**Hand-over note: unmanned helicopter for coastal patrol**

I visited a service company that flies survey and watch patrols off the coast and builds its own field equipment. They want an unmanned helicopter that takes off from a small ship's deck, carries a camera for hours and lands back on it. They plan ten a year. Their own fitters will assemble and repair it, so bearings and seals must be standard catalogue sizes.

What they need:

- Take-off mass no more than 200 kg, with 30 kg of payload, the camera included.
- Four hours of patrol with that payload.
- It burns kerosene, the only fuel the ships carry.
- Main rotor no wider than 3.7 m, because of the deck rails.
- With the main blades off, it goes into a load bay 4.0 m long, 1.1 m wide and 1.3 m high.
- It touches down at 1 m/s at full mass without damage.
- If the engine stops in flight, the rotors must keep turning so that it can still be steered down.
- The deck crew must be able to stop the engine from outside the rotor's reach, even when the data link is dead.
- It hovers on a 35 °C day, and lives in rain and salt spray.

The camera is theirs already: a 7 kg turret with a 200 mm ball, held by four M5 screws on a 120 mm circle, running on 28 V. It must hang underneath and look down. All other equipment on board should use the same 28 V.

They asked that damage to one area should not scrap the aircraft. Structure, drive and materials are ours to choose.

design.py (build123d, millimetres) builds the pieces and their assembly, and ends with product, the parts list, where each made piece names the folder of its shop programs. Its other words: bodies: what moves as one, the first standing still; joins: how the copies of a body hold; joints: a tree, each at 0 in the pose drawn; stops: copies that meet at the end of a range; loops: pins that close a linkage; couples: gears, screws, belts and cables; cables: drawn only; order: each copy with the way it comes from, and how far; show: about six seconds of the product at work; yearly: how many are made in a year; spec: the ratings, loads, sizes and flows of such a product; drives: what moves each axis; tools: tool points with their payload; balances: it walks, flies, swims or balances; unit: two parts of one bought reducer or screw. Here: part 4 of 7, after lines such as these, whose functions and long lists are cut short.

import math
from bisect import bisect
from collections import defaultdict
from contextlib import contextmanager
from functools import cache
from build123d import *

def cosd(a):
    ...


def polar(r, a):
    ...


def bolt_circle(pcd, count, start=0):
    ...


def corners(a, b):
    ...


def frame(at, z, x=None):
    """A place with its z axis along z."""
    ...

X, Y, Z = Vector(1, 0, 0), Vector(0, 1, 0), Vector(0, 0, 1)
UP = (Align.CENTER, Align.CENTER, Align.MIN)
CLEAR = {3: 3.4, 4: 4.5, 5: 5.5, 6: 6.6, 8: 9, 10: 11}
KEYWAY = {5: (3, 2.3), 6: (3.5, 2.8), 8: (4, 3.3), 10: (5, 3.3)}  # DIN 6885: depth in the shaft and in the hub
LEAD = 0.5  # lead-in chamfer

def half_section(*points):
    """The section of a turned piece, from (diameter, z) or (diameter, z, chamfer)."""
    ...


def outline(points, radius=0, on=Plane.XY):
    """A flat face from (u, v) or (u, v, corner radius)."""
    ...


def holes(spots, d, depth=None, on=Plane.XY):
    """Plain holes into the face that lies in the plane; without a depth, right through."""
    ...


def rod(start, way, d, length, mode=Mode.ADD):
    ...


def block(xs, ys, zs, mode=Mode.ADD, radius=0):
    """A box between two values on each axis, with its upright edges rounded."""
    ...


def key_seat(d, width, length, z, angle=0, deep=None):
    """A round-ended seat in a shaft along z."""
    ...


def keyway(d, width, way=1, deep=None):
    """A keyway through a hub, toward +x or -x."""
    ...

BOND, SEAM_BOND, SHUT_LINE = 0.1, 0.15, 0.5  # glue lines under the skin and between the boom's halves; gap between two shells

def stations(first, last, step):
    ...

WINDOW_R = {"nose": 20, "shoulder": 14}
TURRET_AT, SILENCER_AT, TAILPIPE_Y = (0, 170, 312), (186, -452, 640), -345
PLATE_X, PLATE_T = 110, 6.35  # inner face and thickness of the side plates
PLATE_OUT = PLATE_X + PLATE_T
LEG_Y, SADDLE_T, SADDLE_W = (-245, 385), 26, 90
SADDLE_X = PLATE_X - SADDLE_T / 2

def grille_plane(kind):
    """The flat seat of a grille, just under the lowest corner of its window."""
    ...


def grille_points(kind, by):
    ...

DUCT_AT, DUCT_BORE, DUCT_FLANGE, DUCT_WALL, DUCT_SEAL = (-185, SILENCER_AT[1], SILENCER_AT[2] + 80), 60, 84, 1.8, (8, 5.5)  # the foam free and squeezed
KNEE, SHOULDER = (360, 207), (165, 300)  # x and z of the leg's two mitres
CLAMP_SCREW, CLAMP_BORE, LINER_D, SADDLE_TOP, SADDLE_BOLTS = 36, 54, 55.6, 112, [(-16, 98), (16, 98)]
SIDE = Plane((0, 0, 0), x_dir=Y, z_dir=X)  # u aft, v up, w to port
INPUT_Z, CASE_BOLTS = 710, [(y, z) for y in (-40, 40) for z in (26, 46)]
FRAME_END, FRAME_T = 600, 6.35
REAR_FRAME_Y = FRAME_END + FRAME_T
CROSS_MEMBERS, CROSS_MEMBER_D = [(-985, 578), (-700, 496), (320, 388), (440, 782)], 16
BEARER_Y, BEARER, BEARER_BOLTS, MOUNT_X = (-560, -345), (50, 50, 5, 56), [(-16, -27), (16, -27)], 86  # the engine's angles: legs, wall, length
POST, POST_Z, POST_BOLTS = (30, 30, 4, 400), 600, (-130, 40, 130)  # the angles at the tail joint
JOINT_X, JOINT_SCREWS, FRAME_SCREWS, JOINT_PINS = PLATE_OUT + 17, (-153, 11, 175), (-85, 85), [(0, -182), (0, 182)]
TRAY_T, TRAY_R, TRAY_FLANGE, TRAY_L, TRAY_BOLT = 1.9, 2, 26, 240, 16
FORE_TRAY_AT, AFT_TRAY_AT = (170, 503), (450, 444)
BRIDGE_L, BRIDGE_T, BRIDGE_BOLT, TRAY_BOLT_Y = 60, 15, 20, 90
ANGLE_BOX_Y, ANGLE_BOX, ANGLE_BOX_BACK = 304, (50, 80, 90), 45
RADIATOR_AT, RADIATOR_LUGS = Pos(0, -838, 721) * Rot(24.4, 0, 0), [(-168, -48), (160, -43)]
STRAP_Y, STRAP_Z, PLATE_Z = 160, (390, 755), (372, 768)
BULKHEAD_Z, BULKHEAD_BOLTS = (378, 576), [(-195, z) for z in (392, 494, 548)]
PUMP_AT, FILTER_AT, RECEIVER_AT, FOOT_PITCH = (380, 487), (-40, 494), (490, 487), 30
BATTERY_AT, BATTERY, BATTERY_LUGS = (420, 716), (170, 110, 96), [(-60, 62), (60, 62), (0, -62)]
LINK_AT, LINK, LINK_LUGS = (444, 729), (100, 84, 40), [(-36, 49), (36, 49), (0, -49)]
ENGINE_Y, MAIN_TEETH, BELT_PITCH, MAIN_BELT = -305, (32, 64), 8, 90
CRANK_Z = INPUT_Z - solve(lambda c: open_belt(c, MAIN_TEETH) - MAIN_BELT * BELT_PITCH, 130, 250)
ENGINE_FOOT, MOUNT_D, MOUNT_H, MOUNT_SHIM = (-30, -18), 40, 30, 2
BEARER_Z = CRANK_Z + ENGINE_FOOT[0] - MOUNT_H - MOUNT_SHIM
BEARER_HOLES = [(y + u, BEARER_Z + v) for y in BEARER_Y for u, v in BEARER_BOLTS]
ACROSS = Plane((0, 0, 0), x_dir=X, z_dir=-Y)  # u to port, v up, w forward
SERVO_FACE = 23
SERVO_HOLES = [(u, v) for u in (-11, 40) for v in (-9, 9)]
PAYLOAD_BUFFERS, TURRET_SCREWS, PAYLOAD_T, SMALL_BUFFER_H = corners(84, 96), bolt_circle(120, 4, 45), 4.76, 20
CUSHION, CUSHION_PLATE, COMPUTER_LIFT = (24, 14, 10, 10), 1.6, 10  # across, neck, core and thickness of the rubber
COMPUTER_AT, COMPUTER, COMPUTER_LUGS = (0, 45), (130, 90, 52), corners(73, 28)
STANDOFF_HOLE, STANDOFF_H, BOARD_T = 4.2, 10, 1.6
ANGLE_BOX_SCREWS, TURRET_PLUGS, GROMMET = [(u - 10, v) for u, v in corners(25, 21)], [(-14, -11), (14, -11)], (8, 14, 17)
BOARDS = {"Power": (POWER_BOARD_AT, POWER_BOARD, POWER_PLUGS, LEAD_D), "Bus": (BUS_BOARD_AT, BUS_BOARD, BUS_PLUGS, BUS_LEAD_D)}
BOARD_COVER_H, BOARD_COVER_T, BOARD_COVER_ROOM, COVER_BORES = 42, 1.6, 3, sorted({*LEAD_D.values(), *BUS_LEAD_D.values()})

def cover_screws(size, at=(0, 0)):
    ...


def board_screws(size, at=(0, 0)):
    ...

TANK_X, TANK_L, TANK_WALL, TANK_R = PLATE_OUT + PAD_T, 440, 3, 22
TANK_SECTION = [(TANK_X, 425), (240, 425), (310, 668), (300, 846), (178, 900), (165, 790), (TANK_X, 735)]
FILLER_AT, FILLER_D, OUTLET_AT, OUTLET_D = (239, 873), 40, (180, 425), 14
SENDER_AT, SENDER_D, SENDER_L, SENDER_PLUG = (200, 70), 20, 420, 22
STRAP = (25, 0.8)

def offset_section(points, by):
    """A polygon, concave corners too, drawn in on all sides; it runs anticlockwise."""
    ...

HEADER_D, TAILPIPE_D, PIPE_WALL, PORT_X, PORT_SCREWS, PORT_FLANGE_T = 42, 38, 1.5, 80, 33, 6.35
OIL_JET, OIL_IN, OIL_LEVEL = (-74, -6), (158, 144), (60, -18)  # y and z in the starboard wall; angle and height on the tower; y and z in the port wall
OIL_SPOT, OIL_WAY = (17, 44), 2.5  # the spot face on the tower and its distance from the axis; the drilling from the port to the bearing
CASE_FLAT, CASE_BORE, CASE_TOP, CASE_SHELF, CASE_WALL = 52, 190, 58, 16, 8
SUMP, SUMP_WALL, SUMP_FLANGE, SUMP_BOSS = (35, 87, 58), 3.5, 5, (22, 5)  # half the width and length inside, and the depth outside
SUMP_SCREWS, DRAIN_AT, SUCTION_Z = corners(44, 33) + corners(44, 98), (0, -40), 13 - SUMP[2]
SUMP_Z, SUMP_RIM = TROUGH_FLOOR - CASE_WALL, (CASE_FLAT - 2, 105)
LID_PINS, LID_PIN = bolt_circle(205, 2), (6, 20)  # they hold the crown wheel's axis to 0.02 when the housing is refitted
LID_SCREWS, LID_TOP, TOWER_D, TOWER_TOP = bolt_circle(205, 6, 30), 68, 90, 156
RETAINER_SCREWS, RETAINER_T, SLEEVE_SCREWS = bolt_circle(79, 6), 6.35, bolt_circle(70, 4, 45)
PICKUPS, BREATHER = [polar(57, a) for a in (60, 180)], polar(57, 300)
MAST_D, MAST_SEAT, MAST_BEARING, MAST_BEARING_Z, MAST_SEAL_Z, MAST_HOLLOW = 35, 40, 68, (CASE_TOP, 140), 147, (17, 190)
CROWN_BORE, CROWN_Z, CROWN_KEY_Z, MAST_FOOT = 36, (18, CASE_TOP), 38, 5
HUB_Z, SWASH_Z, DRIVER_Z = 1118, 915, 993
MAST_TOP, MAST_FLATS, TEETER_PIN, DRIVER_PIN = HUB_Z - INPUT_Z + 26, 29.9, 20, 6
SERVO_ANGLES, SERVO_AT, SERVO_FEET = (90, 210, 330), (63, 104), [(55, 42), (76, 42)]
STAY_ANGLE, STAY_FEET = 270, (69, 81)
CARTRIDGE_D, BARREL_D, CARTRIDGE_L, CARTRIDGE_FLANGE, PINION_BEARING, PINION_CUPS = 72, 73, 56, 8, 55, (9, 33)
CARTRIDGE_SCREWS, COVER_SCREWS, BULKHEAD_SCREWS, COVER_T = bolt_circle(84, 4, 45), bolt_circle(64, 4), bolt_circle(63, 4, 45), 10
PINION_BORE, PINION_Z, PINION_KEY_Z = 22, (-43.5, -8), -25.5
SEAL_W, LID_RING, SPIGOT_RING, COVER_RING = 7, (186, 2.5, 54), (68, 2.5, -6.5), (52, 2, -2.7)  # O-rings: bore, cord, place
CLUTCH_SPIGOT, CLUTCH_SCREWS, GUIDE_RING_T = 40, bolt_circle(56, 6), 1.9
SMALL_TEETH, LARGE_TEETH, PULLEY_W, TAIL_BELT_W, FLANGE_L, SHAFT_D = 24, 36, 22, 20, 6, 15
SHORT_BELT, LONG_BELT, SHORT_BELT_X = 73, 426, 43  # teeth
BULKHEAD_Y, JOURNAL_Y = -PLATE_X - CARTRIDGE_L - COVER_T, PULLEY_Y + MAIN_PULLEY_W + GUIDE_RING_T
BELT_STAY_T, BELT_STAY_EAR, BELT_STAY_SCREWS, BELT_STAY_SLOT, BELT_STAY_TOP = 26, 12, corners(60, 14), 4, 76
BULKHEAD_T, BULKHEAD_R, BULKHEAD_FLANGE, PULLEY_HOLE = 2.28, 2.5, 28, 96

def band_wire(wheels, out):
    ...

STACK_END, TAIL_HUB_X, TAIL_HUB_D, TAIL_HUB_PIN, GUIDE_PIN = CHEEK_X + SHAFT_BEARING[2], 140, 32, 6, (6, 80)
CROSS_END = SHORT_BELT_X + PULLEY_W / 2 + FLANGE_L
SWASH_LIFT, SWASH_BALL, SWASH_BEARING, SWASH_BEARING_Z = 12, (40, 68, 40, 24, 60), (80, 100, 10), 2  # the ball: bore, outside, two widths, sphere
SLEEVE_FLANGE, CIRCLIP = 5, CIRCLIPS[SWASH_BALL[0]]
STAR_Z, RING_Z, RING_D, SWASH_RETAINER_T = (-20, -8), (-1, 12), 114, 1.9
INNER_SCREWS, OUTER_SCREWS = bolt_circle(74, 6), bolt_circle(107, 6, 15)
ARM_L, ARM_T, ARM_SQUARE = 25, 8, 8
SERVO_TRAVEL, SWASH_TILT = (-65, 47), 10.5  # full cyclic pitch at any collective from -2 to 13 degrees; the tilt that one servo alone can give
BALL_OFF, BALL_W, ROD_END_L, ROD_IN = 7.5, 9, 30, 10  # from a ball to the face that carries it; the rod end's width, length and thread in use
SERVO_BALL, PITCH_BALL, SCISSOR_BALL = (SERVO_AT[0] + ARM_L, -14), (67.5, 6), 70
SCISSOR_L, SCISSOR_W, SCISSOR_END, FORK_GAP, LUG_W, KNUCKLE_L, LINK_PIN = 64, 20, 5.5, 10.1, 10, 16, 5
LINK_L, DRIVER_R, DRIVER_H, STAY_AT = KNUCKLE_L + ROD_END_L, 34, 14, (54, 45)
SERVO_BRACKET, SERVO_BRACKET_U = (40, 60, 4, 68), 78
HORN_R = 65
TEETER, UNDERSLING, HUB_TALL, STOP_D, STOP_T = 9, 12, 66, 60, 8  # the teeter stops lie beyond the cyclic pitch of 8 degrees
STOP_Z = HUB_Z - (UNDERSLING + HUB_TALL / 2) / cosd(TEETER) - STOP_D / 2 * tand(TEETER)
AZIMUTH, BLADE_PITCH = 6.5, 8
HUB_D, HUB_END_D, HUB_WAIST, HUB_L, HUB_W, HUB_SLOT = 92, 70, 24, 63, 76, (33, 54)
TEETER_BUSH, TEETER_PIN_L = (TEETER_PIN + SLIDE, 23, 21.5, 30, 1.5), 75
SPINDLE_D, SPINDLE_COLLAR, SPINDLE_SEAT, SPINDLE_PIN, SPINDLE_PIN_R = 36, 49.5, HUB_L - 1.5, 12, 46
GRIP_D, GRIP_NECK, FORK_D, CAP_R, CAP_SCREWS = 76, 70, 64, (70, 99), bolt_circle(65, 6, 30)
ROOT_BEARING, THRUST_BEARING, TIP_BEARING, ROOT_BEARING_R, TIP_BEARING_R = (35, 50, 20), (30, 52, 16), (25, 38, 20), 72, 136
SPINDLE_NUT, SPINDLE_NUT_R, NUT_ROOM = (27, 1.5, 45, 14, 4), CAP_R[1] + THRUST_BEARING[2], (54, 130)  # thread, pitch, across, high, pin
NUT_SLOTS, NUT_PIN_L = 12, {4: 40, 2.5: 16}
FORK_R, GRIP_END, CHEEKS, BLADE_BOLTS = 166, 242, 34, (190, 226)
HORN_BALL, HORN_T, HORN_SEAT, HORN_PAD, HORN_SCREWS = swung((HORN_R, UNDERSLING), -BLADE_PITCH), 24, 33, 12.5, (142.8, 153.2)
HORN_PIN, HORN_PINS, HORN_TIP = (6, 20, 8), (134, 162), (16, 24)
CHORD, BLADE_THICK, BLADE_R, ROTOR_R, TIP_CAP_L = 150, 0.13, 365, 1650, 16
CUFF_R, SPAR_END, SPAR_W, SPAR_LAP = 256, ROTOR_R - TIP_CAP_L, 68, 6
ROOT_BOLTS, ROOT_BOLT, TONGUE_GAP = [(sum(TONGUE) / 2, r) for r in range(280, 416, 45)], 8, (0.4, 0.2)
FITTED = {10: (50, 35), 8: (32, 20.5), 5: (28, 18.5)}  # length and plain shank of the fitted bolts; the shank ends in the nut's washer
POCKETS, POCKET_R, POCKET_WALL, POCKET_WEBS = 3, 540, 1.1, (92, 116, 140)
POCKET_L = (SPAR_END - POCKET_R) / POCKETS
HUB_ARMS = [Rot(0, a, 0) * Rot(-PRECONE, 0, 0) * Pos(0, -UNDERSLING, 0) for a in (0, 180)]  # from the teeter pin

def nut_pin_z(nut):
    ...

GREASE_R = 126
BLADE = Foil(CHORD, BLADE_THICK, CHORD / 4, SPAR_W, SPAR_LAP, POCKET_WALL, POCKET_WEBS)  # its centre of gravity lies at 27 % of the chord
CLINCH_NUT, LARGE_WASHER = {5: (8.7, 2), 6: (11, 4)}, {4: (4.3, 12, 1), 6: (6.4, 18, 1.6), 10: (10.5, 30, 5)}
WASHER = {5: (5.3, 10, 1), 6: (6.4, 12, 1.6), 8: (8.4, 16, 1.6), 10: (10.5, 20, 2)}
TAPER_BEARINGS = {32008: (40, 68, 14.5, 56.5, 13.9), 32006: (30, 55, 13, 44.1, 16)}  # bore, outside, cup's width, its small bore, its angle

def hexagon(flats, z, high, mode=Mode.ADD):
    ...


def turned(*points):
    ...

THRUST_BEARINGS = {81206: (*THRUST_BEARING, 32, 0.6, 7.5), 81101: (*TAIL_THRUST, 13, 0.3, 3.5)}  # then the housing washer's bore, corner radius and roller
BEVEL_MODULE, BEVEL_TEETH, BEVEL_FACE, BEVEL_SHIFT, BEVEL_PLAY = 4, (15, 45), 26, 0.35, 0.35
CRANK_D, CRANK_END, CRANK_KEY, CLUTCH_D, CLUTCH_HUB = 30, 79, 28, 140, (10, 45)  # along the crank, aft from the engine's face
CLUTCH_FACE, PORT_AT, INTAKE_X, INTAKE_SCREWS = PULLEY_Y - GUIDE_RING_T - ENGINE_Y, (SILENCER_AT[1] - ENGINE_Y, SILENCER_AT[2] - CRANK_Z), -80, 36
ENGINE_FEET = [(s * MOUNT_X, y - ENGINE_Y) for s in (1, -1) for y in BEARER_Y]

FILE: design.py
ENGINE_PORTS = {"coolant out": (77, -130, 186), "coolant in": (-77, -130, 186), "fuel": (66, -30, 190), "loom": (-66, -30, 190), "can": (-40, -20, 110), "generator": (40, -20, 110), "starter": (-24, -90, -72)}


def make_engine():
    y, z = PORT_AT
    with BuildPart() as part:
        rod((0, 0, 0), -Y, 116, 295)
        rod((0, -295, 0), -Y, 136, 55)  # flywheel and generator
        for v in BEARER_Y:
            block((-104, 104), (v - ENGINE_Y - 20, v - ENGINE_Y + 20), ENGINE_FOOT, radius=12)
        block((-62, 62), (-265, -30), (30, 200), radius=24)
        for s in (1, -1):
            rod((0, y + s * 58, 200), Z, 108, 36)  # heads
            rod((0, y + s * 58, 236), Z, 20, 34)  # plug caps
            block((s * 60, s * PORT_X), (y - 48, y + 48), (z - 30, z + 30))
            block((s * 60, s * 77), (-108, -90), (176, 196))
            rod((s * PORT_X, y, z), X * -s, 39, 30, Mode.SUBTRACT)
        rod((0, -100, -72), -Y, 44, 130)  # starter
        for name, (u, v, w) in ENGINE_PORTS.items():
            rod((u, v, w), Y, 25, 42) if "coolant" in name else rod((u, v, w), -Y, 16, 50)
        holes(ENGINE_FEET, CLEAR[8], 12, Plane.XY.offset(ENGINE_FOOT[1]))
        holes([(y + s * PORT_SCREWS, z) for s in (1, -1)], 8, 16, SIDE.offset(PORT_X))
        holes([(y + s * INTAKE_SCREWS, -z) for s in (1, -1)], 6, 16, Plane((INTAKE_X, 0, 0), x_dir=Y, z_dir=-X))
        rod((0, 0, 0), -Y, CRANK_D + 0.1, 40, Mode.SUBTRACT)
    return part.part


def make_crankshaft():
    with BuildPart() as part:
        revolve(half_section((0, -39.9), (CRANK_D, -39.9), (CRANK_D, 1), (40, 1), (40, 10), (CRANK_D, 10), (CRANK_D, CRANK_END, LEAD), (10, CRANK_END), (10, CRANK_END - 24), (0, CRANK_END - 24)), Axis.Z)
        key_seat(CRANK_D, 8, 25, CRANK_KEY)
    return part.part


def make_clutch_hub():
    first, last = CLUTCH_HUB
    with BuildPart() as part:
        revolve(half_section((CRANK_D, first, LEAD), (50, first), (50, first + 4), (CLUTCH_D - 8, first + 4), (CLUTCH_D - 8, last - 2), (50, last - 2), (50, last), (CRANK_D, last, LEAD)), Axis.Z)
        keyway(CRANK_D, 8)
    return part.part


def make_clutch():
    """The drum, which runs on the crankshaft on its own bearing."""
    face, floor, end = CLUTCH_FACE, CLUTCH_HUB[1] + 0.1, CRANK_END - 0.1
    with BuildPart() as part:
        revolve(half_section((CRANK_D + 0.1, floor), (CLUTCH_D - 8, floor), (CLUTCH_D - 8, CLUTCH_HUB[0]), (CLUTCH_D, CLUTCH_HUB[0], LEAD), (CLUTCH_D, face - 14, 3), (76, face - 14), (76, face, LEAD), (CLUTCH_SPIGOT, face),
                             (CLUTCH_SPIGOT, end, LEAD), (CRANK_D + 0.1, end)), Axis.Z)
        holes(CLUTCH_SCREWS, 5, 16, Plane.XY.offset(face))
    return part.part


THROTTLE_L, THROTTLE_BORE, BUTTERFLY_Z, THROTTLE_PLUG, FILTER = 62, 40, 30, (-20, 60, 29), (112, 96)


def make_throttle_body():
    with BuildPart() as part:
        extrude(outline(corners(INTAKE_SCREWS + 9, 27), 14), 8, dir=Z)
        Cylinder(25, THROTTLE_L, align=UP)
        block((-20, 20), (22, 76), (12, 46), radius=5)  # its servo
        holes([(0, 0)], THROTTLE_BORE)
        holes([(s * INTAKE_SCREWS, 0) for s in (1, -1)], CLEAR[6])
        rod((0, -23, BUTTERFLY_Z), Y, 6.1, 60, Mode.SUBTRACT)
    return part.part


def make_butterfly():
    with BuildPart() as part:
        Cylinder(THROTTLE_BORE / 2 - 0.15, 1.5)
        rod((0, -22.9, 0), Y, 6, 59.8)
    return part.part


def make_air_filter():
    """A closed can round the element, with its inlet on top and a valve underneath that lets rain out."""
    (d, long), top, z = FILTER, DUCT_AT[2] - SILENCER_AT[2] - DUCT_SEAL[1], INTAKE_X - DUCT_AT[0] - THROTTLE_L + 12
    with BuildPart() as part:
        revolve(half_section((50, 0), (60, 0), (60, 14), (d, 14, 3), (d, long, 3), (0, long), (0, long - 6), (50, long - 6)), Axis.Z)
        rod((0, d / 4, z), Y, DUCT_BORE + 4, top - d / 4)
        rod((0, top - 10, z), Y, DUCT_FLANGE + 6, 10)
        rod((0, 0, z), Y, DUCT_BORE, top, Mode.SUBTRACT)
        rod((0, 4 - d / 2, z), -Y, 14, 18)
    return part.part


# In a hover the two fans draw 0.55 m3/s through the nose grille and the core, which then sheds 22 kW on a day of 35 C.
RADIATOR, RADIATOR_CORE, FAN_D, FAN_AT, SEAL_T = (270, 400, 44), (250, 340), 180, 94, 10  # the foam is squeezed to 7 mm
RADIATOR_PORTS = {"in": (95, 225, 0), "out": (-95, 225, 0), "vent": (124, 215, 0), "oil in": (-45, 215, 0), "oil out": (-22, 215, 0), "fan": (0, 196, -40)}


def make_radiator():
    w, long, t = [v / 2 for v in RADIATOR]
    with BuildPart() as part:
        block((-w, w), (-long, long), (-t, t), radius=6)
        with Locations(*[(0, 0, t)]):
            with GridLocations(10, 0, 25, 1):
                Box(6, RADIATOR_CORE[1], 8, mode=Mode.SUBTRACT)  # the core, between its tubes
        for v in (-FAN_AT, FAN_AT):
            rod((0, v, -t), -Z, FAN_D + 6, 40)
            rod((0, v, -t - 4), -Z, FAN_D, 36, Mode.SUBTRACT)
            rod((0, v, -t), -Z, 70, 46)
            with Locations((0, v, -t - 22)):
                with PolarLocations(58, 7):
                    Box(54, 40, 2, rotation=(28, 0, 0))
        rod(RADIATOR_PORTS["fan"], -Y, 12, 11)
        for name, d in (("in", 25), ("out", 25), ("vent", 8), ("oil in", 10), ("oil out", 10)):
            rod(RADIATOR_PORTS[name], -Y, d, 30)
        for v, z in RADIATOR_LUGS:
            for s in (1, -1):
                block((s * (PLATE_X - 16), s * PLATE_X), (v - 10, v + 10), (z - 10, -t))
                rod((s * PLATE_X, v, z), X * -s, 6, 14, Mode.SUBTRACT)
    return part.part


def make_radiator_seal():
    """Under the nose window's rim; it presses on the radiator, so that the fans draw no air from inside."""
    middle = grille_plane("nose").to_local_coords(RADIATOR_AT.position).Y
    with BuildPart() as part:
        extrude(outline(grille_points("nose", -4), WINDOW_R["nose"] + 4), SEAL_T, dir=Z)
        extrude(outline([(u, middle + v) for u, v in corners(RADIATOR_CORE[0] / 2, RADIATOR_CORE[1] / 2)], 10), SEAL_T, dir=Z, mode=Mode.SUBTRACT)
    return part.part


HEADER_TANK = (84, 56, 96)
HEADER_TAIL = (0, -HEADER_TANK[1] - 14, 10 - HEADER_TANK[2] / 2)


def make_header_tank():
    w, deep, high = HEADER_TANK
    with BuildPart() as part:
        block((-w / 2, w / 2), (-deep, 0), (-high / 2, high / 2), radius=12)
        rod((0, -deep / 2, high / 2), Z, 40, 16)
        rod(HEADER_TAIL, Y, 8, 14)
        holes([(s * 20, 0) for s in (1, -1)], 5, 10, -ACROSS)
    return part.part


def barb(d, length, high):
    """A spigot's nose that snaps behind the tank's wall."""
    return [(d - 1, -length), (d + 2 * high, -TANK_WALL - 0.8), (d + 2 * high, -TANK_WALL - 0.3), (d, -TANK_WALL - 0.3)]


FILLER_VENT = (41, 0, 10)


def make_filler():
    with BuildPart() as part:
        revolve(half_section((FILLER_D - 6, -10), *barb(FILLER_D, 10, 0.6), (FILLER_D, 0), (54, 0), (54, 18, 2), (0, 18), (0, 12), (FILLER_D - 6, 12)), Axis.Z)
        block((-22, 22), (-3, 3), (18, 25))
        rod(FILLER_VENT, -X, 10, 18)
    return part.part


def make_tank_outlet():
    return turned((5, -8), *barb(OUTLET_D, 8, 0.35), (OUTLET_D, 0), (20, 0), (20, 4), (8, 4), (8, 14), (5, 14))


def make_level_sender():
    return turned((0, -SENDER_L), (12, -SENDER_L, 1), (12, -8), *barb(SENDER_D, 8, 0.5), (SENDER_D, 0), (32, 0), (32, 10, 1), (10, 10), (10, SENDER_PLUG), (0, SENDER_PLUG))


CANISTER, CANISTER_AT, FILTER_INLETS = (44, 84), (36, 26), (-14, 0, 14)


def canister(pump, tail=8):
    """It lies along x on a foot, with its hose tails."""
    d, long = CANISTER
    with BuildPart() as part:
        extrude(outline([(-FOOT_PITCH - 8, -8), (FOOT_PITCH + 8, -8), (FOOT_PITCH + 8, 8), (20, 40), (-20, 40), (-FOOT_PITCH - 8, 8)], 5), 3, dir=Z)
        block((-15, 15), (CANISTER_AT[0] - 14, CANISTER_AT[0] + 4), (0, CANISTER_AT[1]))
        rod((18 - long / 2 - 6, *CANISTER_AT), X, d, long - 24)
        rod((-long / 2, *CANISTER_AT), X, tail, long if pump else long / 2)
        if pump:
            rod((0, *CANISTER_AT), Y, 14, d / 2 + 10)  # plug
        else:
            for x in FILTER_INLETS:
                rod((x, *CANISTER_AT), -Y, 8, d / 2 + 10)
        holes([(s * FOOT_PITCH, 0) for s in (1, -1)], CLEAR[5])
    return part.part


def make_fuel_pump():
    return canister(True)


def make_fuel_filter():
    return canister(False)


def make_refuel_valve():
    return canister(True)


def make_oil_pump():
    return canister(True, 10)


WORM_X = 188


def make_tank_strap():
    ends = [(PLATE_X + PLATE_T / 2, z, PLATE_T / 2) for z in PLATE_Z]
    wheels = [ends[0], *[(*p, TANK_R) for p in offset_section(TANK_SECTION, TANK_R)[1:5]], ends[1]]
    with BuildPart() as part:
        extrude(Face(band_wire(wheels, STRAP[1]), [band_wire(wheels, 0)]), STRAP[0] / 2, both=True)
        block((PLATE_X - 2, PLATE_X + 1), (STRAP_Z[0] + 12, STRAP_Z[1] - 12), (-STRAP[0], STRAP[0]), Mode.SUBTRACT)
        holes([(z, 0) for z in STRAP_Z], CLEAR[5], 3, SIDE.offset(PLATE_X + 1))
        worm = Vector(WORM_X, TANK_SECTION[0][1] - STRAP[1] - 7, 0)
        block((worm.X, worm.X + 26), (worm.Y, worm.Y + 7), (-8, 8))
        rod(worm, X, 13, 26)
        extrude(outline(bolt_circle(8 / cosd(30), 6), on=Plane(worm, z_dir=X)), 34, dir=X)
    return part.part


COUPLING, COUPLING_HUB, ANGLE_IN_L = (55, 78), 30, 74
COUPLING_SCREW_ANGLE, COUPLING_SCREWS = 50, [(10, 13), (SHAFT_D / 2, 62)]  # a set screw in each hub: the shaft's radius, and its place


def make_coupling():
    (d, long), hub = COUPLING, COUPLING_HUB
    with BuildPart() as part:
        revolve(half_section((20, 0), (d, 0, 1), (d, hub), (d - 2, hub), (d - 2, long - hub), (d, long - hub), (d, long, 1), (SHAFT_D, long), (SHAFT_D, hub), (20, hub)), Axis.Z)
        block((0, 10 + KEYWAY[6][1]), (-3, 3), (0, hub), Mode.SUBTRACT)
        block((0, SHAFT_D / 2 + KEYWAY[5][1]), (-2.5, 2.5), (hub, long), Mode.SUBTRACT)
        for _, z in COUPLING_SCREWS:
            rod((0, 0, z), (*polar(1, COUPLING_SCREW_ANGLE), 0), 6, d, Mode.SUBTRACT)
    return part.part


def make_angle_gearbox():
    w, long, high = [v / 2 for v in ANGLE_BOX]
    with BuildPart() as part:
        block((-ANGLE_BOX_BACK, w), (-long, long), (-high, high), radius=3)
        Sphere(w - 1.5, mode=Mode.SUBTRACT)
        for way in (X, -Y):
            rod((0, 0, 0), way, SHAFT_D + 0.1, long, Mode.SUBTRACT)
        holes(ANGLE_BOX_SCREWS, 6, 12, Plane.XY.offset(high))
    return part.part


def mitre_shaft(end, key, length):
    """With the pitch cone of its gear."""
    revolve(half_section((0, 9), (17.6, 9), (29.6, 15), (SHAFT_D, 15), (SHAFT_D, end, LEAD), (0, end)), Axis.Z)
    key_seat(SHAFT_D, 5, length, key)


def make_angle_input():
    with BuildPart() as part:
        mitre_shaft(ANGLE_IN_L, ANGLE_IN_L - 11, 20)
    return part.part


def make_angle_output():
    with BuildPart() as part:
        mitre_shaft(CROSS_END - LEAD, SHORT_BELT_X, 20)
        rod((0, 0, 15), Z, 20, 5)
        rod((0, 0, ANGLE_BOX[0] / 2 + 0.1), Z, 20, STACK_END - ANGLE_BOX[0] / 2 - 0.1)
        holes([(0, 0)], 6, 12, Plane.XY.offset(CROSS_END - LEAD))
    return part.part


SERVO_CASE, SERVO_PLUG = ((-17, 46), 30, 62), (30, 0, -68)
ARM_Z = SERVO_FACE - BALL_OFF - ARM_T


def make_servo():
    with BuildPart() as part:
        block(SERVO_CASE[0], (-SERVO_CASE[1] / 2, SERVO_CASE[1] / 2), (-SERVO_CASE[2], 0), radius=3)
        rod(SERVO_PLUG, Z, 12, 8)
        holes(SERVO_HOLES, 4, 9, Plane.XY)
        holes([(0, 0)], 12.1, 10, Plane.XY)
    return part.part


def make_servo_output():
    with BuildPart() as part:
        rod((0, 0, -9.9), Z, 12, ARM_Z + 9.9)
        block((-ARM_SQUARE / 2, ARM_SQUARE / 2), (-ARM_SQUARE / 2, ARM_SQUARE / 2), (ARM_Z, ARM_Z + ARM_T - 0.3))
        holes([(0, 0)], 4, 11, Plane.XY.offset(ARM_Z + ARM_T))
    return part.part


LUG_T, PLUG_H = 3, 10


def avionics_box(size, lugs, screw, plugs, way):
    """It stands on z = 0, on lugs that are screwed down from its own side. Its plugs point one way."""
    a, b = size[0] / 2, size[1] / 2
    with BuildPart() as part:
        block((-a, a), (-b, b), (0, size[2]), radius=5)
        for u, v in lugs:
            extrude(Face(band_wire([(u, v, 6.5), (max(min(u, a - 8), 8 - a), max(min(v, b - 8), 8 - b), 6.5)], 0)), LUG_T, dir=Z)
        holes(lugs, CLEAR[screw])
        for spot in plugs:
            rod(spot, -way, 14, PLUG_H)
    return part.part


COMPUTER_PLUGS = [(x, y, COMPUTER[2] + PLUG_H) for y in (25, -25) for x in range(-48, 49, 24)]
LINK_PLUGS = [(x, -LINK[1] / 2 - PLUG_H, LINK[2] / 2 + 6) for x in (-38, -19, 19, 38)]
BATTERY_PLUGS = [(x, -BATTERY[1] / 2 - PLUG_H, BATTERY[2] - 20) for x in (30, 65, -30, -60)]
RECEIVER_BOX, RECEIVER_PLUG = (44, 40, 22), (-11, -20 - PLUG_H, 12)


def make_flight_computer():
    return avionics_box(COMPUTER, COMPUTER_LUGS, 4, COMPUTER_PLUGS, Z)


def make_data_link():
    return avionics_box(LINK, LINK_LUGS, 5, LINK_PLUGS, -Y)


def make_battery():
    return avionics_box(BATTERY, BATTERY_LUGS, 5, BATTERY_PLUGS, -Y)


def make_stop_receiver():
    with BuildPart() as part:
        add(avionics_box(RECEIVER_BOX, [(s * FOOT_PITCH, 0) for s in (1, -1)], 5, [RECEIVER_PLUG], -Y))
        rod((-RECEIVER_PLUG[0], -RECEIVER_BOX[1] / 2, RECEIVER_PLUG[2]), -Y, 8, 80)  # its whip, which hears through the plastic belly
    return part.part


def make_compass():
    with BuildPart() as part:
        block((-21, 21), (-14, 14), (0, 14), radius=3)
        holes([(s * 15, 0) for s in (1, -1)], 4, 9, -Plane.XY)
    return part.part


ANTENNA_PLUG = (0, -20, -10)


def make_satellite_antenna():
    with BuildPart() as part:
        revolve(half_section((0, -10), (6, -10, 0.6), (6, 0), (56, 0), (56, 20, 8), (0, 20)), Axis.Z)
        rod(ANTENNA_PLUG, Z, 8, 12)
    return part.part


def make_tail_socket():
    return turned((0, -22), (16, -22, 1), (16, 0), (22, 0), (22, 3), (18, 3), (18, 30, 2), (0, 30))


def make_panel_nut(size):
    with BuildPart() as part:
        hexagon({16: 19, 22: 26}[size], 0, 2.5)
        holes([(0, 0)], size)
    return part.part


FITTING_THREAD, FITTING_TAIL, STOP_TAIL = 12, 30, 47


def fitting(size, tail, *outside):
    """It goes through the skin at z = 0, with its thread and the tail for its lead or hose inside."""
    return turned((0, -FITTING_TAIL), (tail, -FITTING_TAIL), (tail, -FITTING_THREAD), (size, -FITTING_THREAD, LEAD), (size, 0), (size + 6, 0), (size + 6, 3), *outside)


def make_master_switch():
    with BuildPart() as part:
        add(fitting(22, 20, (20, 3), (20, 8, 1), (0, 8)))
        block((-10, 10), (-1.5, 1.5), (8, 26), radius=1)  # its key
    return part.part


def make_charge_socket():
    return fitting(16, 14, (18, 3), (18, 14, 2), (0, 14))


def make_refuel_coupling():
    return fitting(22, 8, (18, 3), (18, 18, 2), (0, 18))


def make_link_antenna():
    return fitting(16, 8, (16, 3), (11, 70, 3), (0, 70))


def make_vent_outlet():
    with BuildPart() as part:
        add(fitting(16, 10, (11, 3), (11, 12), (0, 12)))
        holes([(0, 0)], 8)
    return part.part


def make_stop_switch():
    return turned((0, -STOP_TAIL), (22, -STOP_TAIL, 1), (22, 0), (29.5, 0), (29.5, 8, 1), (20, 8), (20, 12), (30, 12, 1), (30, 24, 4), (0, 24))


TURRET_R, TURRET_NECK, TURRET_CHEEK = 100, 118, 64
PAYLOAD_Z = FORE_TRAY_AT[1] - TRAY_T - SMALL_BUFFER_H - PAYLOAD_T
TURRET_TOP = PAYLOAD_Z - TURRET_AT[2]


def make_turret_base():
    with BuildPart() as part:
        revolve(half_section((0, TURRET_NECK + 12), (80.2, TURRET_NECK + 12), (80.2, TURRET_NECK + 0.5), (140, TURRET_NECK + 0.5, 2), (140, TURRET_TOP), (0, TURRET_TOP)), Axis.Z)
        for spot in TURRET_PLUGS:
            rod((*spot, TURRET_TOP), Z, 14, PLUG_H)
        holes(TURRET_SCREWS, 5, 12, Plane.XY.offset(TURRET_TOP))
    return part.part


def make_turret_yoke():
    with BuildPart() as part:
        Sphere(TURRET_R)
        revolve(half_section((0, 0), (2 * TURRET_R, 0), (2 * TURRET_R, TURRET_NECK, 22), (80, TURRET_NECK), (80, TURRET_NECK + 11.9), (0, TURRET_NECK + 11.9)), Axis.Z)
        rod((-TURRET_CHEEK - 1, 0, 0), X, 2 * TURRET_R + 3, 2 * TURRET_CHEEK + 2, Mode.SUBTRACT)
        rod((-TURRET_CHEEK - 12, 0, 0), X, 40.1, 2 * TURRET_CHEEK + 24, Mode.SUBTRACT)
    return part.part


def make_turret_ball():
    with BuildPart() as part:
        Sphere(TURRET_R)
        Box(2 * TURRET_CHEEK, 2 * TURRET_R, 2 * TURRET_R, mode=Mode.INTERSECT)
        rod((-TURRET_CHEEK - 11.9, 0, 0), X, 40, 2 * TURRET_CHEEK + 23.8)
        for x, d in ((-26, 56), (32, 42)):  # infrared and day windows
            rod((x, -80, -24), -Y, d, 30, Mode.SUBTRACT)
    return part.part


# ---------------------------------------------------------------- where each copy lies, and the order in which it goes in
PLACES, BODIES, JOINS, ORDER, JOINTS, LOOPS = defaultdict(list), {"frame": []}, [], [], [], []
BENCH = [ORDER]
HANDS = {1: "Port", -1: "Starboard"}
OVER = Rot(180, 0, 0)


def xyz(v):
    return [round(c, 4) for c in v]


def way_of(at, local=Z):
    return (at * Pos(local)).position - at.position


def lay(name, at, body="frame", on=None, join="press"):
    PLACES[name].append(at)
    copy = f"{name}-{len(PLACES[name])}"
    BODIES.setdefault(body, []).append(copy)
    JOINS.extend([copy, other, join] for other in ([on] if isinstance(on, str) else on or []))
    return copy


def step(copies, *path, **how):
    """The moves lead from the copies' place outward."""
    way = {"path": [xyz(move) for move in path]} if len(path) > 1 else {"from": xyz(path[0].normalized()), "travel": round(path[0].length, 1)} if path else {}
    BENCH[-1].append({"put": copies, **way, **how})


def put(name, at, body="frame", *path, on=None, join="press", **how):
    copy = lay(name, at, body, on, join)
    step([copy], *path, **how)
    return copy


@contextmanager
def aside(*path):
    """What is built on the bench first, and then goes in as one."""
    BENCH.append([])
    yield
    steps = BENCH.pop()
    name = steps[0]["group"] + " complete" if "group" in steps[0] else steps[0]["put"][0].lower() + " unit"
    BENCH[-1].append({"group": name, "steps": steps})
    step(["@" + name], *path)


def fasten(name, at, spots=((0, 0),), body="frame", travel=None, on=None, then=()):
    """Screws, nuts or pins at spots of a face, each coming in against its own z. Cap screws are of class 12.9; all without a lock nut get thread-locking compound."""
    copies = [lay(name, at * Pos(*spot), body, on) for spot in spots]
    step(copies, way_of(at) * (travel or float(name.split("x")[-1]) + 4), *then)
    return copies


def joint(name, kind, on, moves, at, axis, span=None, **more):
    JOINTS.append({"name": name, "type": kind, "on": on, "moves": moves, "at": xyz(at), "axis": xyz(axis), **({"range": span} if span else {}), **more})


def bearing(code, at, inner, outer, move, shaft=None, housing=None):
    names = ("Cone", "Cup") if code in TAPER_BEARINGS else ("Inner ring", "Outer ring")
    rings = [lay(f"{names[0]} {code}", at, inner, shaft), lay(f"{names[1]} {code}", at, outer, housing)]
    step(rings, move)
    return rings


def key(at, d, wide, length, z, body):
    return put(f"Key {wide}x{length}", at * frame((d / 2 - KEYWAY[wide][0], 0, z), X, Z), body, way_of(at, X) * 12)


def end_screw(at, size, length, body):
    """Holds a keyed hub on its shaft; it is set with thread-locking compound."""
    put(f"Large washer M{size}", at, body, way_of(at) * 10)
    fasten(f"Cap screw M{size}x{length}", at * Pos(0, 0, LARGE_WASHER[size][2]), body=body)


def o_ring(at, ring):
    put(f"O-ring {ring[0]}x{ring[1]}", at * Pos(0, 0, ring[2]), in_place="opened")


def plate_screws(name, spots, out=0, then=()):
    """From outside, through both side plates."""
    for hand in HANDS:
        fasten(name, frame((hand * (PLATE_OUT + out), 0, 0), X * hand, Y), [(y, hand * z) for y, z in spots], then=then)


def rod_end(ball, bolt, toward, body, carrier, kind="Rod"):
    along = (toward - ball).normalized()
    pair = [lay(f"{kind} end", frame(ball, -along, along.cross(bolt)), body), lay(f"{kind} ball", frame(ball, bolt) * Rot(90, 0, 0), carrier)]
    step(pair, along * -14)


def ball_spacer(ball, bolt, carrier, move=None):
    put("Ball spacer", frame(ball - bolt * BALL_OFF, bolt), carrier, move or bolt * 4)


def ball_screw(ball, bolt, carrier):
    fasten("Cap screw M6x20", frame(ball + bolt * BALL_W / 2, bolt), body=carrier)


BALL_RANGE = {"tilt": [-40, 40], "lean": [-40, 40], "turn": [-40, 40]}


def push_rod(body, first, last, *path, bolted=2):
    """A rod between two balls, each given by its centre, the way of its bolt and the body that carries it."""
    a, b = first[0], last[0]
    along, gap = (b - a).normalized(), (b - a).length - 2 * ROD_END_L
    for end in (first, last)[:bolted]:
        ball_spacer(*end)
    with aside(*path):
        if "pitch" in body:
            put("Pitch rod", frame((a + b) / 2, along), body)
        else:
            length = round(gap + 2 * ROD_IN)
            put(f"Threaded rod M6x{length}", frame((a + b + along * length) / 2, along), body)
        for (ball, bolt, carrier), toward, way in ((first, b, along), (last, a, -along)):
            left = "pitch" in body and toward is a
            put("Left jam nut" if left else "Thin nut M6", frame(ball + way * ROD_END_L, way), body, way * -16)
            rod_end(ball, bolt, toward, body, carrier, "Left rod" if left else "Rod")
    for end in (first, last)[:bolted]:
        ball_screw(*end)
    joint(body, "ball", first[2], body, a, along, BALL_RANGE)
    LOOPS.append({"type": "ball", "between": [body, last[2]], "at": xyz(b), "axis": xyz(last[1])})


def link_pin(at, axis, body, fork):
    put(f"Dowel {LINK_PIN}x{SCISSOR_W}", frame(at - axis * SCISSOR_W / 2, axis), body, axis * 24, on=fork)

def scissor(name, base, ring, at, hinge, ball):
    """It lies in the upright plane through x of its place; hinge and ball are (radius, z)."""
    d, heading = math.dist(hinge, ball), math.degrees(math.atan2(ball[1] - hinge[1], ball[0] - hinge[0]))
    bend = math.degrees(math.acos((SCISSOR_L ** 2 + d * d - LINK_L ** 2) / (2 * SCISSOR_L * d)))
    knee = Vector(*hinge) + Vector(*polar(SCISSOR_L, heading - math.copysign(bend, heading)))
    a, k, b = [(at * Pos(p[0], 0, p[1])).position for p in (hinge, tuple(knee), ball)]
    bolt, arm_body, link_body = way_of(at, -Y), f"{name} arm", f"{name} link"
    arm = put("Scissor arm", frame(a, bolt, k - a), arm_body, way_of(at, X) * 30)
    link_pin(a, bolt, arm_body, arm)
    ball_spacer(b, bolt, ring)
    with aside(way_of(at, X) * 50):
        put("Knuckle", frame(k, b - k, bolt), link_body)
        rod_end(b, bolt, k, link_body, ring)
    LOOPS.append({"type": "ball", "between": [link_body, ring], "at": xyz(b), "axis": xyz(bolt)})
    link_pin(k, bolt, arm_body, arm)
    ball_screw(b, bolt, ring)
    joint(arm_body, "hinge", base, arm_body, a, bolt, [-40, 40])
    joint(link_body, "hinge", arm_body, link_body, k, bolt, [-60, 60])


def servo(name, at, wall, *path, turn=0):
    """A servo behind a wall, with its arm."""
    out = at * Rot(0, 0, turn)
    step([lay("Servo", at), lay("Servo output", out, name)], *path)
    fasten("Button screw M4x10" if wall < 5 else "Button screw M4x12", at * Pos(0, 0, wall), SERVO_HOLES)
    put("Servo arm", out * Pos(0, 0, ARM_Z), name, way_of(at) * 10)
    end_screw(out * Pos(0, 0, ARM_Z + ARM_T), 4, 10, name)
    return (out * Pos(ARM_L, 0, SERVO_FACE)).position, way_of(at), name


APEX = Pos(0, 0, INPUT_Z)
ROTOR = Rot(0, 0, AZIMUTH)
SUMP_AT = APEX * Pos(0, 0, SUMP_Z)
SUCTION, MESH_JET = SUMP_AT * frame((0, SUMP[1] + SUMP_WALL, SUCTION_Z), Y, Z), APEX * frame((2 - CASE_FLAT, *OIL_JET), -X, Z)
BEARING_JET = APEX * Rot(0, 0, OIL_IN[0]) * frame((OIL_SPOT[1], 0, OIL_IN[1]), X, Z)
BEVEL_RATIO = BEVEL_TEETH[1] // BEVEL_TEETH[0]
CARTRIDGES = {"input": frame((0, -PLATE_X, INPUT_Z), -Y, Z), "take-off": frame((0, PLATE_X, INPUT_Z), Y, Z)}
SHAFTS = {"input": CARTRIDGES["input"] * Rot(0, 0, 180 / BEVEL_TEETH[0] - BEVEL_RATIO * AZIMUTH), "take-off": CARTRIDGES["take-off"] * Rot(0, 0, -BEVEL_RATIO * AZIMUTH)}


def fit_cartridge(body):
    at, shaft = CARTRIDGES[body], SHAFTS[body]
    out = way_of(at)
    with aside(out * 62):
        cartridge = put("Cartridge", at)
        with aside(out * 105):
            spindle = put("Input shaft" if body == "input" else "Takeoff shaft", shaft, body)
            bearing(32006, at * Pos(0, 0, PINION_CUPS[1]), body, "frame", out * -100, spindle, cartridge)
        bearing(32006, at * Pos(0, 0, PINION_CUPS[0]) * OVER, body, "frame", out * -56, spindle, cartridge)
        put("Pinion shim", shaft * Pos(0, 0, PINION_Z[1]), body, out * -40)
        for a in (0, 180):
            key(shaft * Rot(0, 0, a), PINION_BORE, 6, 28, PINION_KEY_Z, body)
        put("Pinion", shaft * Pos(0, 0, -PLATE_X), body, out * -40, on=spindle)
        end_screw(shaft * Pos(0, 0, PINION_Z[0]) * OVER, 10, 20, body)
        with aside(out * 70):
            cover = put("Seal cover", at * Pos(0, 0, CARTRIDGE_L))
            put("Shaft seal 35x47", at * Pos(0, 0, CARTRIDGE_L + COVER_T) * OVER, "frame", out * 10, on=cover)
            o_ring(at * Pos(0, 0, CARTRIDGE_L), COVER_RING)
        fasten("Cap screw M5x20", at * Pos(0, 0, CARTRIDGE_L + COVER_T), COVER_SCREWS)
        put("Cartridge shim", at, "frame", out * -115)
        o_ring(at, SPIGOT_RING)
    fasten("Cap screw M6x20", at * Pos(0, 0, CARTRIDGE_FLANGE), CARTRIDGE_SCREWS, travel=80)
    joint(body, "hinge", "frame", body, at.position, Y if body == "input" else -Y)


def fit_gearbox():
    mast_at, (low, high) = APEX * ROTOR, MAST_BEARING_Z
    case = put("Gear case", APEX)
    fasten("Dowel {}x{}".format(*LID_PIN), APEX * Pos(0, 0, CASE_TOP - LID_PIN[1] / 2), LID_PINS, on=case)
    put("Sump", SUMP_AT, "frame", Z * -20)  # set on liquid sealant
    fasten("Cap screw M5x12", SUMP_AT * Pos(0, 0, -SUMP_FLANGE) * OVER, SUMP_SCREWS)
    fasten("Drain plug", SUMP_AT * Pos(*DRAIN_AT, -SUMP[2] - SUMP_BOSS[1]) * OVER, travel=12)
    fasten("Oil union", SUCTION, travel=12)
    fasten("Mesh jet", MESH_JET, travel=14)
    fasten("Sight glass", APEX * frame((CASE_FLAT - 2, *OIL_LEVEL), X), travel=12)
    for body in CARTRIDGES:
        fit_cartridge(body)
    with aside(Z * 60):
        housing = put("Mast housing", APEX)
        fasten("Bearing jet", BEARING_JET, travel=10)
        put("Mast shim", APEX * Pos(0, 0, high), "frame", Z * -95)
        with aside(Z * -380):
            mast = put("Mast", mast_at, "mast")
            bearing(32008, APEX * Pos(0, 0, low), "mast", "frame", Z * -72, mast, housing)
            bearing(32008, APEX * Pos(0, 0, high) * OVER, "mast", "frame", Z * 310, mast, housing)
        for a in (0, 180):
            key(mast_at * Rot(0, 0, a), CROWN_BORE, 10, 32, CROWN_KEY_Z, "mast")
        put("Cup retainer", APEX * Pos(0, 0, low - RETAINER_T), "frame", Z * -55)
        fasten("Cap screw M5x16", APEX * Pos(0, 0, low - RETAINER_T) * OVER, RETAINER_SCREWS)
        put("Crown wheel", mast_at, "mast", Z * -55)
        put("Mast nut", mast_at * Pos(0, 0, CROWN_Z[0]) * OVER, "mast", Z * -14)
        put("Shaft seal 35x52", APEX * Pos(0, 0, MAST_SEAL_Z + SEAL_W) * OVER, "frame", Z * 290, on=housing)
        o_ring(APEX, LID_RING)
    fasten("Cap screw M6x20", APEX * Pos(0, 0, LID_TOP), LID_SCREWS)
    joint("rotor", "hinge", "frame", "mast", (0, 0, HUB_Z), Z)


SWASH_SERVOS = [APEX * Rot(0, 0, a) * frame((SERVO_AT[0], SERVO_FACE, SERVO_AT[1]), -Y, X) for a in SERVO_ANGLES]


def fit_swashplate():
    centre, lid = Pos(0, 0, SWASH_Z), APEX * Pos(0, 0, LID_TOP)
    ring_at, top = centre * ROTOR, RING_Z[1]
    put("Guide sleeve", APEX, "frame", Z * 280)
    fasten("Cap screw M5x12", APEX * Pos(0, 0, TOWER_TOP + SLEEVE_FLANGE), SLEEVE_SCREWS)
    for a in SERVO_ANGLES:
        side = Rot(0, 0, a)
        put("Servo bracket", lid * side * frame((SERVO_BRACKET_U, SERVO_FACE - SERVO_BRACKET[2], 0), X, Y), "frame", Z * 30)
        fasten("Cap screw M5x12", lid * side * Pos(0, 0, SERVO_BRACKET[2]), SERVO_FEET)
    put("Stay post", lid * Rot(0, 0, STAY_ANGLE) * Rot(90, 0, 0), "frame", Z * 20)
    fasten("Cap screw M5x16", lid * Pos(0, 0, 8), [polar(r, STAY_ANGLE) for r in STAY_FEET])
    fasten("Breather", lid, [BREATHER], travel=14)
    for spot in PICKUPS:
        put("Pickup", APEX * Pos(*spot), "frame", Z * 28)
        put("Thin nut M12x1", lid * Pos(*spot), "frame", Z * 28)
    with aside(Z * 250):
        fixed = put("Fixed ring", centre, "fixed ring")
        step([lay("Swash ball", centre, "swash ball"), lay("Swash socket", centre, "fixed ring", fixed)], Z * 36)
        with aside(Z * 26):
            turning = put("Turning ring", ring_at, "turning ring")
            bearing(61816, centre * Pos(0, 0, SWASH_BEARING_Z), "fixed ring", "turning ring", Z * 14, fixed, turning)
        for name, at, spots, body in (("Outer retainer", ring_at, OUTER_SCREWS, "turning ring"), ("Inner retainer", centre, INNER_SCREWS, "fixed ring")):
            put(name, at * Pos(0, 0, top), body, Z * 12)
            fasten("Cap screw M3x8", at * Pos(0, 0, top + SWASH_RETAINER_T), spots, body)
    put("Circlip", centre * Pos(0, 0, SWASH_LIFT + SWASH_BALL[2] / 2), "frame", Z * 200, on="Guide sleeve-1", join="snap")
    joint("collective", "slide", "frame", "swash ball", centre.position, Z, [-SWASH_LIFT, SWASH_LIFT])
    joint("cyclic", "ball", "swash ball", "fixed ring", centre.position, Z, {"tilt": [-SWASH_TILT, SWASH_TILT], "lean": [-SWASH_TILT, SWASH_TILT], "turn": [-3, 3]})
    joint("swash bearing", "hinge", "fixed ring", "turning ring", centre.position, Z)
    scissor("stay", "frame", "fixed ring", Rot(0, 0, STAY_ANGLE), (STAY_AT[0], INPUT_Z + LID_TOP + STAY_AT[1]), (SCISSOR_BALL, SWASH_Z + SERVO_BALL[1]))
    for k, (a, at) in enumerate(zip(SERVO_ANGLES, SWASH_SERVOS), 1):
        low = servo(f"swash servo {k}", at, SERVO_BRACKET[2], way_of(at) * -18, way_of(at, X) * 70)
        joint(f"swash servo {k}", "hinge", "frame", f"swash servo {k}", at.position, way_of(at), list(SERVO_TRAVEL))
        push_rod(f"servo rod {k}", low, (Vector(*polar(SERVO_BALL[0], a), SWASH_Z + SERVO_BALL[1]), low[1], "fixed ring"), Vector(*polar(40, a)))
    collar_at = Pos(0, 0, DRIVER_Z) * ROTOR
    collar = put("Driver collar", collar_at, "mast", Z * 155)
    put(f"Dowel {DRIVER_PIN}x45", collar_at * frame((-22.5, 0, 0), X), "mast", way_of(ROTOR, X) * 50, on=[collar, "Mast-1"])
    scissor("driver", "mast", "turning ring", ROTOR * Rot(0, 0, 90), (DRIVER_R, DRIVER_Z), (SCISSOR_BALL, SWASH_Z + PITCH_BALL[1]))
    with aside(Z * 140):
        seat = put("Stop sleeve", collar_at * Pos(0, 0, DRIVER_H / 2), "mast")
        put("Teeter stop", Pos(0, 0, STOP_Z - STOP_T), "mast", Z * 10, on=seat, join="glue")


HUB = ROTOR * frame((0, 0, HUB_Z), -Y, X) * Rot(TEETER, 0, 0)
ARMS = [HUB * arm for arm in HUB_ARMS]
GRIPS = [arm * Rot(0, 0, BLADE_PITCH) for arm in ARMS]


def thrust_bearing(code, at, fixed, moving, move):
    high = THRUST_BEARINGS[code][2]
    step([lay(f"Housing washer {code}", at, moving), lay(f"Roller cage {code}", at * Pos(0, 0, high / 2), moving), lay(f"Shaft washer {code}", at * Pos(0, 0, high) * OVER, fixed)], move)


def locked_nut(name, nut, at, body, spindle, travel):
    pin, long = nut[4], NUT_PIN_L[nut[4]]
    put(name, at, body, way_of(at) * travel)
    put(f"Dowel {pin}x{long}", at * frame((-long / 2, 0, nut_pin_z(nut)), X), body, way_of(at, X) * (nut[2] + 4), on=spindle)


def fit_head():
    with aside(Z * 90):
        hub = put("Hub", HUB * Pos(0, -UNDERSLING, 0), "hub")
        for s in (1, -1):
            put("Teeter bush", HUB * frame((s * HUB_SLOT[0] / 2, 0, 0), X * -s), "hub", way_of(HUB, X) * (-24 * s), way_of(HUB, Y) * 46, on=hub)
        for k, (arm, at) in enumerate(zip(ARMS, GRIPS), 1):
            body, out = f"grip {k}", way_of(arm)
            with aside(out * 40):
                spindle = put("Spindle", arm, "hub")
                with aside(out * 90):
                    cap = put("Grip cap", at, body)
                    bearing("NKI35", arm * Pos(0, 0, ROOT_BEARING_R), "hub", body, out * -26, spindle, cap)
                thrust_bearing(81206, arm * Pos(0, 0, CAP_R[1]), "hub", body, out * 72)
                locked_nut("Spindle nut", SPINDLE_NUT, arm * Pos(0, 0, SPINDLE_NUT_R), "hub", spindle, 58)
                with aside(out * 72):
                    grip = put("Grip", at, body)
                    bearing("NKI25", arm * Pos(0, 0, TIP_BEARING_R), "hub", body, out * -72, None, grip)
                    fasten("Grease nipple", at * frame((-GRIP_NECK / 2, 0, GREASE_R), -X, Z), body=body, travel=10)
                fasten("Cap screw M6x40", at * Pos(0, 0, CAP_R[0]) * OVER, CAP_SCREWS, body, 46)
            put(f"Dowel {SPINDLE_PIN}x60", arm * frame((0, -30, SPINDLE_PIN_R), Y), "hub", way_of(arm, Y) * 68, on=[hub, spindle])
            joint(f"blade pitch {k}", "hinge", "hub", body, arm.position, out, [-25, 25])
    put(f"Dowel {TEETER_PIN}x{TEETER_PIN_L}", HUB * frame((-TEETER_PIN_L / 2, 0, 0), X), "mast", way_of(HUB, X) * 80, on="Mast-1")
    fasten("Set screw M6x16", Pos(0, 0, HUB_Z + TEETER_PIN / 2 + 16), body="mast")
    joint("teeter", "hinge", "mast", "hub", HUB.position, way_of(HUB, X), [-2 * TEETER, 0], holds_by="load")  # the spinning blades level it; at rest it lies on its stop
    for k, (arm, at) in enumerate(zip(ARMS, GRIPS), 1):
        body, side = f"grip {k}", way_of(arm, X)
        fasten("Dowel {}x{}".format(*HORN_PIN), at * SIDE.offset(HORN_SEAT - HORN_PIN[2]).location, [(HORN_BALL[1], r) for r in HORN_PINS], body, on=f"Grip-{k}")
        put("Horn", at * frame((0, HORN_BALL[1], 0), -Y, X), body, way_of(at, X) * 20)
        fasten("Cap screw M6x20", at * SIDE.offset(HORN_SEAT + HORN_PAD).location, [(HORN_BALL[1], r) for r in HORN_SCREWS], body)
        push_rod(f"pitch rod {k}", (side * PITCH_BALL[0] + Z * (SWASH_Z + PITCH_BALL[1]), side, "turning ring"), (HUB.position + side * HORN_R, -way_of(arm), body), side * 40)


def through_bolts(at, size, spots, cheeks, body):
    """Fitted bolts in reamed holes, at (x, radius)."""
    length, under = FITTED[size][0], at * frame((0, -cheeks / 2, 0), -Y, Z)
    fasten(f"Fitted bolt M{size}x{length}", at * frame((0, cheeks / 2, 0), Y, Z), [(r, x) for x, r in spots], body)
    fasten(f"Washer M{size}", under, [(r, -x) for x, r in spots], body, length - cheeks + 4)
    fasten(f"Lock nut M{size}", under * Pos(0, 0, WASHER[size][2]), [(r, -x) for x, r in spots], body, length - cheeks + 4)


def fit_blades():
    for k, at in enumerate(GRIPS, 1):
        body, out, aft = f"grip {k}", way_of(at), way_of(at, -X)
        with aside(out * 80):
            strap = put("Blade strap", at, body)
            spar = put("Blade spar", at, body, out * 200, on=strap, join="glue")
            through_bolts(at, ROOT_BOLT, ROOT_BOLTS, 2 * max(y for _, y in BLADE.side(range(36, 52))), body)
            put("Blade cuff", at, body, aft * 100, on=spar, join="glue")
            put("Root pocket", at * Pos(0, 0, BLADE_R + BOND), body, aft * 100, on=spar, join="glue")
            for r in stations(POCKET_R + BOND, SPAR_END + BOND, POCKET_L)[:-1]:
                put("Blade pocket", at * Pos(0, 0, r), body, aft * 100, on=spar, join="glue")
            put("Blade tip", at, body, out * 30, on=spar, join="glue")
        through_bolts(at, 10, [(0, r) for r in BLADE_BOLTS], CHEEKS, body)


def fit_bulkhead():
    face = Pos(0, BULKHEAD_Y - BULKHEAD_T, 0) * ACROSS.location
    with aside(Y * -70, Z * 420):
        sheet = put("Bulkhead", Pos(0, BULKHEAD_Y, 0))
        fasten("Clinch nut M6", face * Pos(0, CRANK_Z), BELT_STAY_SCREWS, travel=6, on=sheet)
        for hand in HANDS:
            fasten("Clinch nut M5", frame((hand * (PLATE_X - BULKHEAD_T), 0, 0), X * -hand, Y), [(y, -hand * z) for y, z in BULKHEAD_BOLTS], travel=6, on=sheet)
    fasten("Button screw M5x10", face * Pos(0, INPUT_Z), BULKHEAD_SCREWS)
    plate_screws("Button screw M5x12", BULKHEAD_BOLTS)


def saddle_place(hand, y):
    return frame((hand * SADDLE_X - SADDLE_T / 2, y, SHOULDER[1]), X, Y)


def fit_frame():
    for hand in HANDS:
        put("Side plate", SIDE.offset(PLATE_X if hand > 0 else -PLATE_OUT).location, "frame", X * hand * 60)
    plate_screws("Button screw M8x16", [(y, INPUT_Z + z) for y, z in CASE_BOLTS])
    fit_bulkhead()
    fit_avionics()
    for y, z in CROSS_MEMBERS:
        put("Cross member", frame((0, y, z), X), "frame", Z * (50 if z > INPUT_Z else -160))
    plate_screws("Button screw M6x16", CROSS_MEMBERS)
    for hand, side in HANDS.items():
        for y in LEG_Y:
            put("Saddle", saddle_place(hand, y), "frame", Z * -60)
        for y in BEARER_Y:
            put("Engine bearer", frame((hand * PLATE_X, y, BEARER_Z), Y * -hand, X * -hand), "frame", X * -hand * 30)
        put(f"{side} post", frame((hand * PLATE_OUT, FRAME_END, POST_Z), Z * -hand, X * hand), "frame", X * hand * 40)
    plate_screws("Button screw M8x25", [(y + u, SHOULDER[1] + v) for y in LEG_Y for u, v in SADDLE_BOLTS])
    for spots, outside, inside in ((BEARER_HOLES, 0, BEARER[2]), ([(FRAME_END - 17, POST_Z + v) for v in POST_BOLTS], POST[2], 0)):
        plate_screws("Cap screw M6x20", spots, outside)
        for hand in HANDS:
            fasten("Lock nut M6", frame((hand * (PLATE_X - inside), 0, 0), X * -hand, Y), [(y, -hand * z) for y, z in spots], travel=16)
    put("Front frame", Pos(0, REAR_FRAME_Y, POST_Z) * ACROSS.location, "frame", Y * 20)
    fasten("Cap screw M5x10", Pos(0, FRAME_END - POST[2], POST_Z) * ACROSS.location, [(s * JOINT_X, v) for s in HANDS for v in FRAME_SCREWS])


def clinched_tray(name, at, bolts):
    tray = put(name, at)
    for hand in HANDS:
        fasten("Clinch nut M5", at * frame((hand * (PLATE_X - TRAY_T), 0, -TRAY_BOLT), X * -hand, Y), [(s * bolts, 0) for s in HANDS], travel=6, on=tray)
    return tray


def fit_board(kind, tray):
    spot, size, plugs, leads = BOARDS[kind]
    at = AFT_TRAY * Pos(*spot)
    fasten("Standoff M3x10", at * Pos(0, 0, STANDOFF_H - TRAY_T) * OVER, board_screws(size), travel=14, on=tray)
    fasten("Clinch nut M5", at * Pos(0, 0, -TRAY_T) * OVER, cover_screws(size), travel=6, on=tray)
    put(f"{kind} board", at * Pos(0, 0, STANDOFF_H - TRAY_T), "frame", Z * 10)
    fasten("Cap screw M3x8", at * Pos(0, 0, STANDOFF_H - TRAY_T + BOARD_T), board_screws(size))
    with aside(Z * 46):
        put(f"{kind} cover", at)
        for name, plug in plugs.items():
            put(f"Cover grommet {leads[name]}", at * Pos(*plug, BOARD_COVER_H - BOARD_COVER_T), "frame", Z * 8)
    fasten("Button screw M5x10", at * Pos(0, 0, 3), cover_screws(size))


FORE_TRAY, AFT_TRAY, TURRET = Pos(0, *FORE_TRAY_AT), Pos(0, *AFT_TRAY_AT), Pos(*TURRET_AT)
COMPUTER_PLACE, BATTERY_PLACE, LINK_PLACE = FORE_TRAY * Pos(*COMPUTER_AT, COMPUTER_LIFT), frame((-PLATE_OUT, *BATTERY_AT), -X, -Y), frame((PLATE_OUT, *LINK_AT), X, Y)


def fit_avionics():
    with aside(Z * -220):
        clinched_tray("Fore tray", FORE_TRAY, TRAY_BOLT_Y)
        fasten("Grommet", FORE_TRAY * Pos(0, 0, -TRAY_T), TURRET_PLUGS, travel=8)
        fasten("Computer buffer", FORE_TRAY * Pos(*COMPUTER_AT), COMPUTER_LUGS, travel=10)
        fasten("Button screw M4x6", FORE_TRAY * Pos(*COMPUTER_AT, -TRAY_T) * OVER, COMPUTER_LUGS)
        put("Flight computer", COMPUTER_PLACE, "frame", Z * 14)
        fasten("Lock nut M4", COMPUTER_PLACE * Pos(0, 0, LUG_T), COMPUTER_LUGS, travel=12)
    with aside(Z * -200):
        tray = clinched_tray("Aft tray", AFT_TRAY, TRAY_BOLT_Y)
        for kind in BOARDS:
            fit_board(kind, tray)
    plate_screws("Button screw M5x12", [(y + s * TRAY_BOLT_Y, z - TRAY_BOLT) for y, z in (FORE_TRAY_AT, AFT_TRAY_AT) for s in HANDS])


def fit_boxes():
    for name, at, lugs in (("Battery", BATTERY_PLACE, BATTERY_LUGS), ("Data link", LINK_PLACE, LINK_LUGS)):
        put(name, at, "frame", way_of(at) * 10, Z * 160)
        fasten("Cap screw M5x10", at * Pos(0, 0, LUG_T), lugs)


def fit_turret():
    plate = Pos(0, FORE_TRAY_AT[0], PAYLOAD_Z)
    with aside(Z * -220):
        put("Payload plate", plate)
        step([lay("Turret base", TURRET), lay("Turret yoke", TURRET, "turret yoke"), lay("Turret ball", TURRET, "turret ball")], Z * -20)
        fasten("Cap screw M5x12", plate * Pos(0, 0, PAYLOAD_T), TURRET_SCREWS)
        fasten("Payload buffer", plate * Pos(0, 0, PAYLOAD_T), PAYLOAD_BUFFERS, travel=10)
        fasten("Button screw M6x10", plate * OVER, PAYLOAD_BUFFERS)
    fasten("Payload cushion", FORE_TRAY, PAYLOAD_BUFFERS, travel=85, then=[Y * 600])
    fasten("Button screw M6x10", FORE_TRAY * Pos(0, 0, CUSHION[3] + CUSHION_PLATE), PAYLOAD_BUFFERS, travel=75, then=[Y * 600])
    joint("turret pan", "hinge", "frame", "turret yoke", TURRET_AT, Z)
    joint("turret tilt", "hinge", "turret yoke", "turret ball", TURRET_AT, X, [-20, 110])


ENGINE = Pos(0, ENGINE_Y, CRANK_Z)
CRANK = frame((0, ENGINE_Y, CRANK_Z), Y, X)
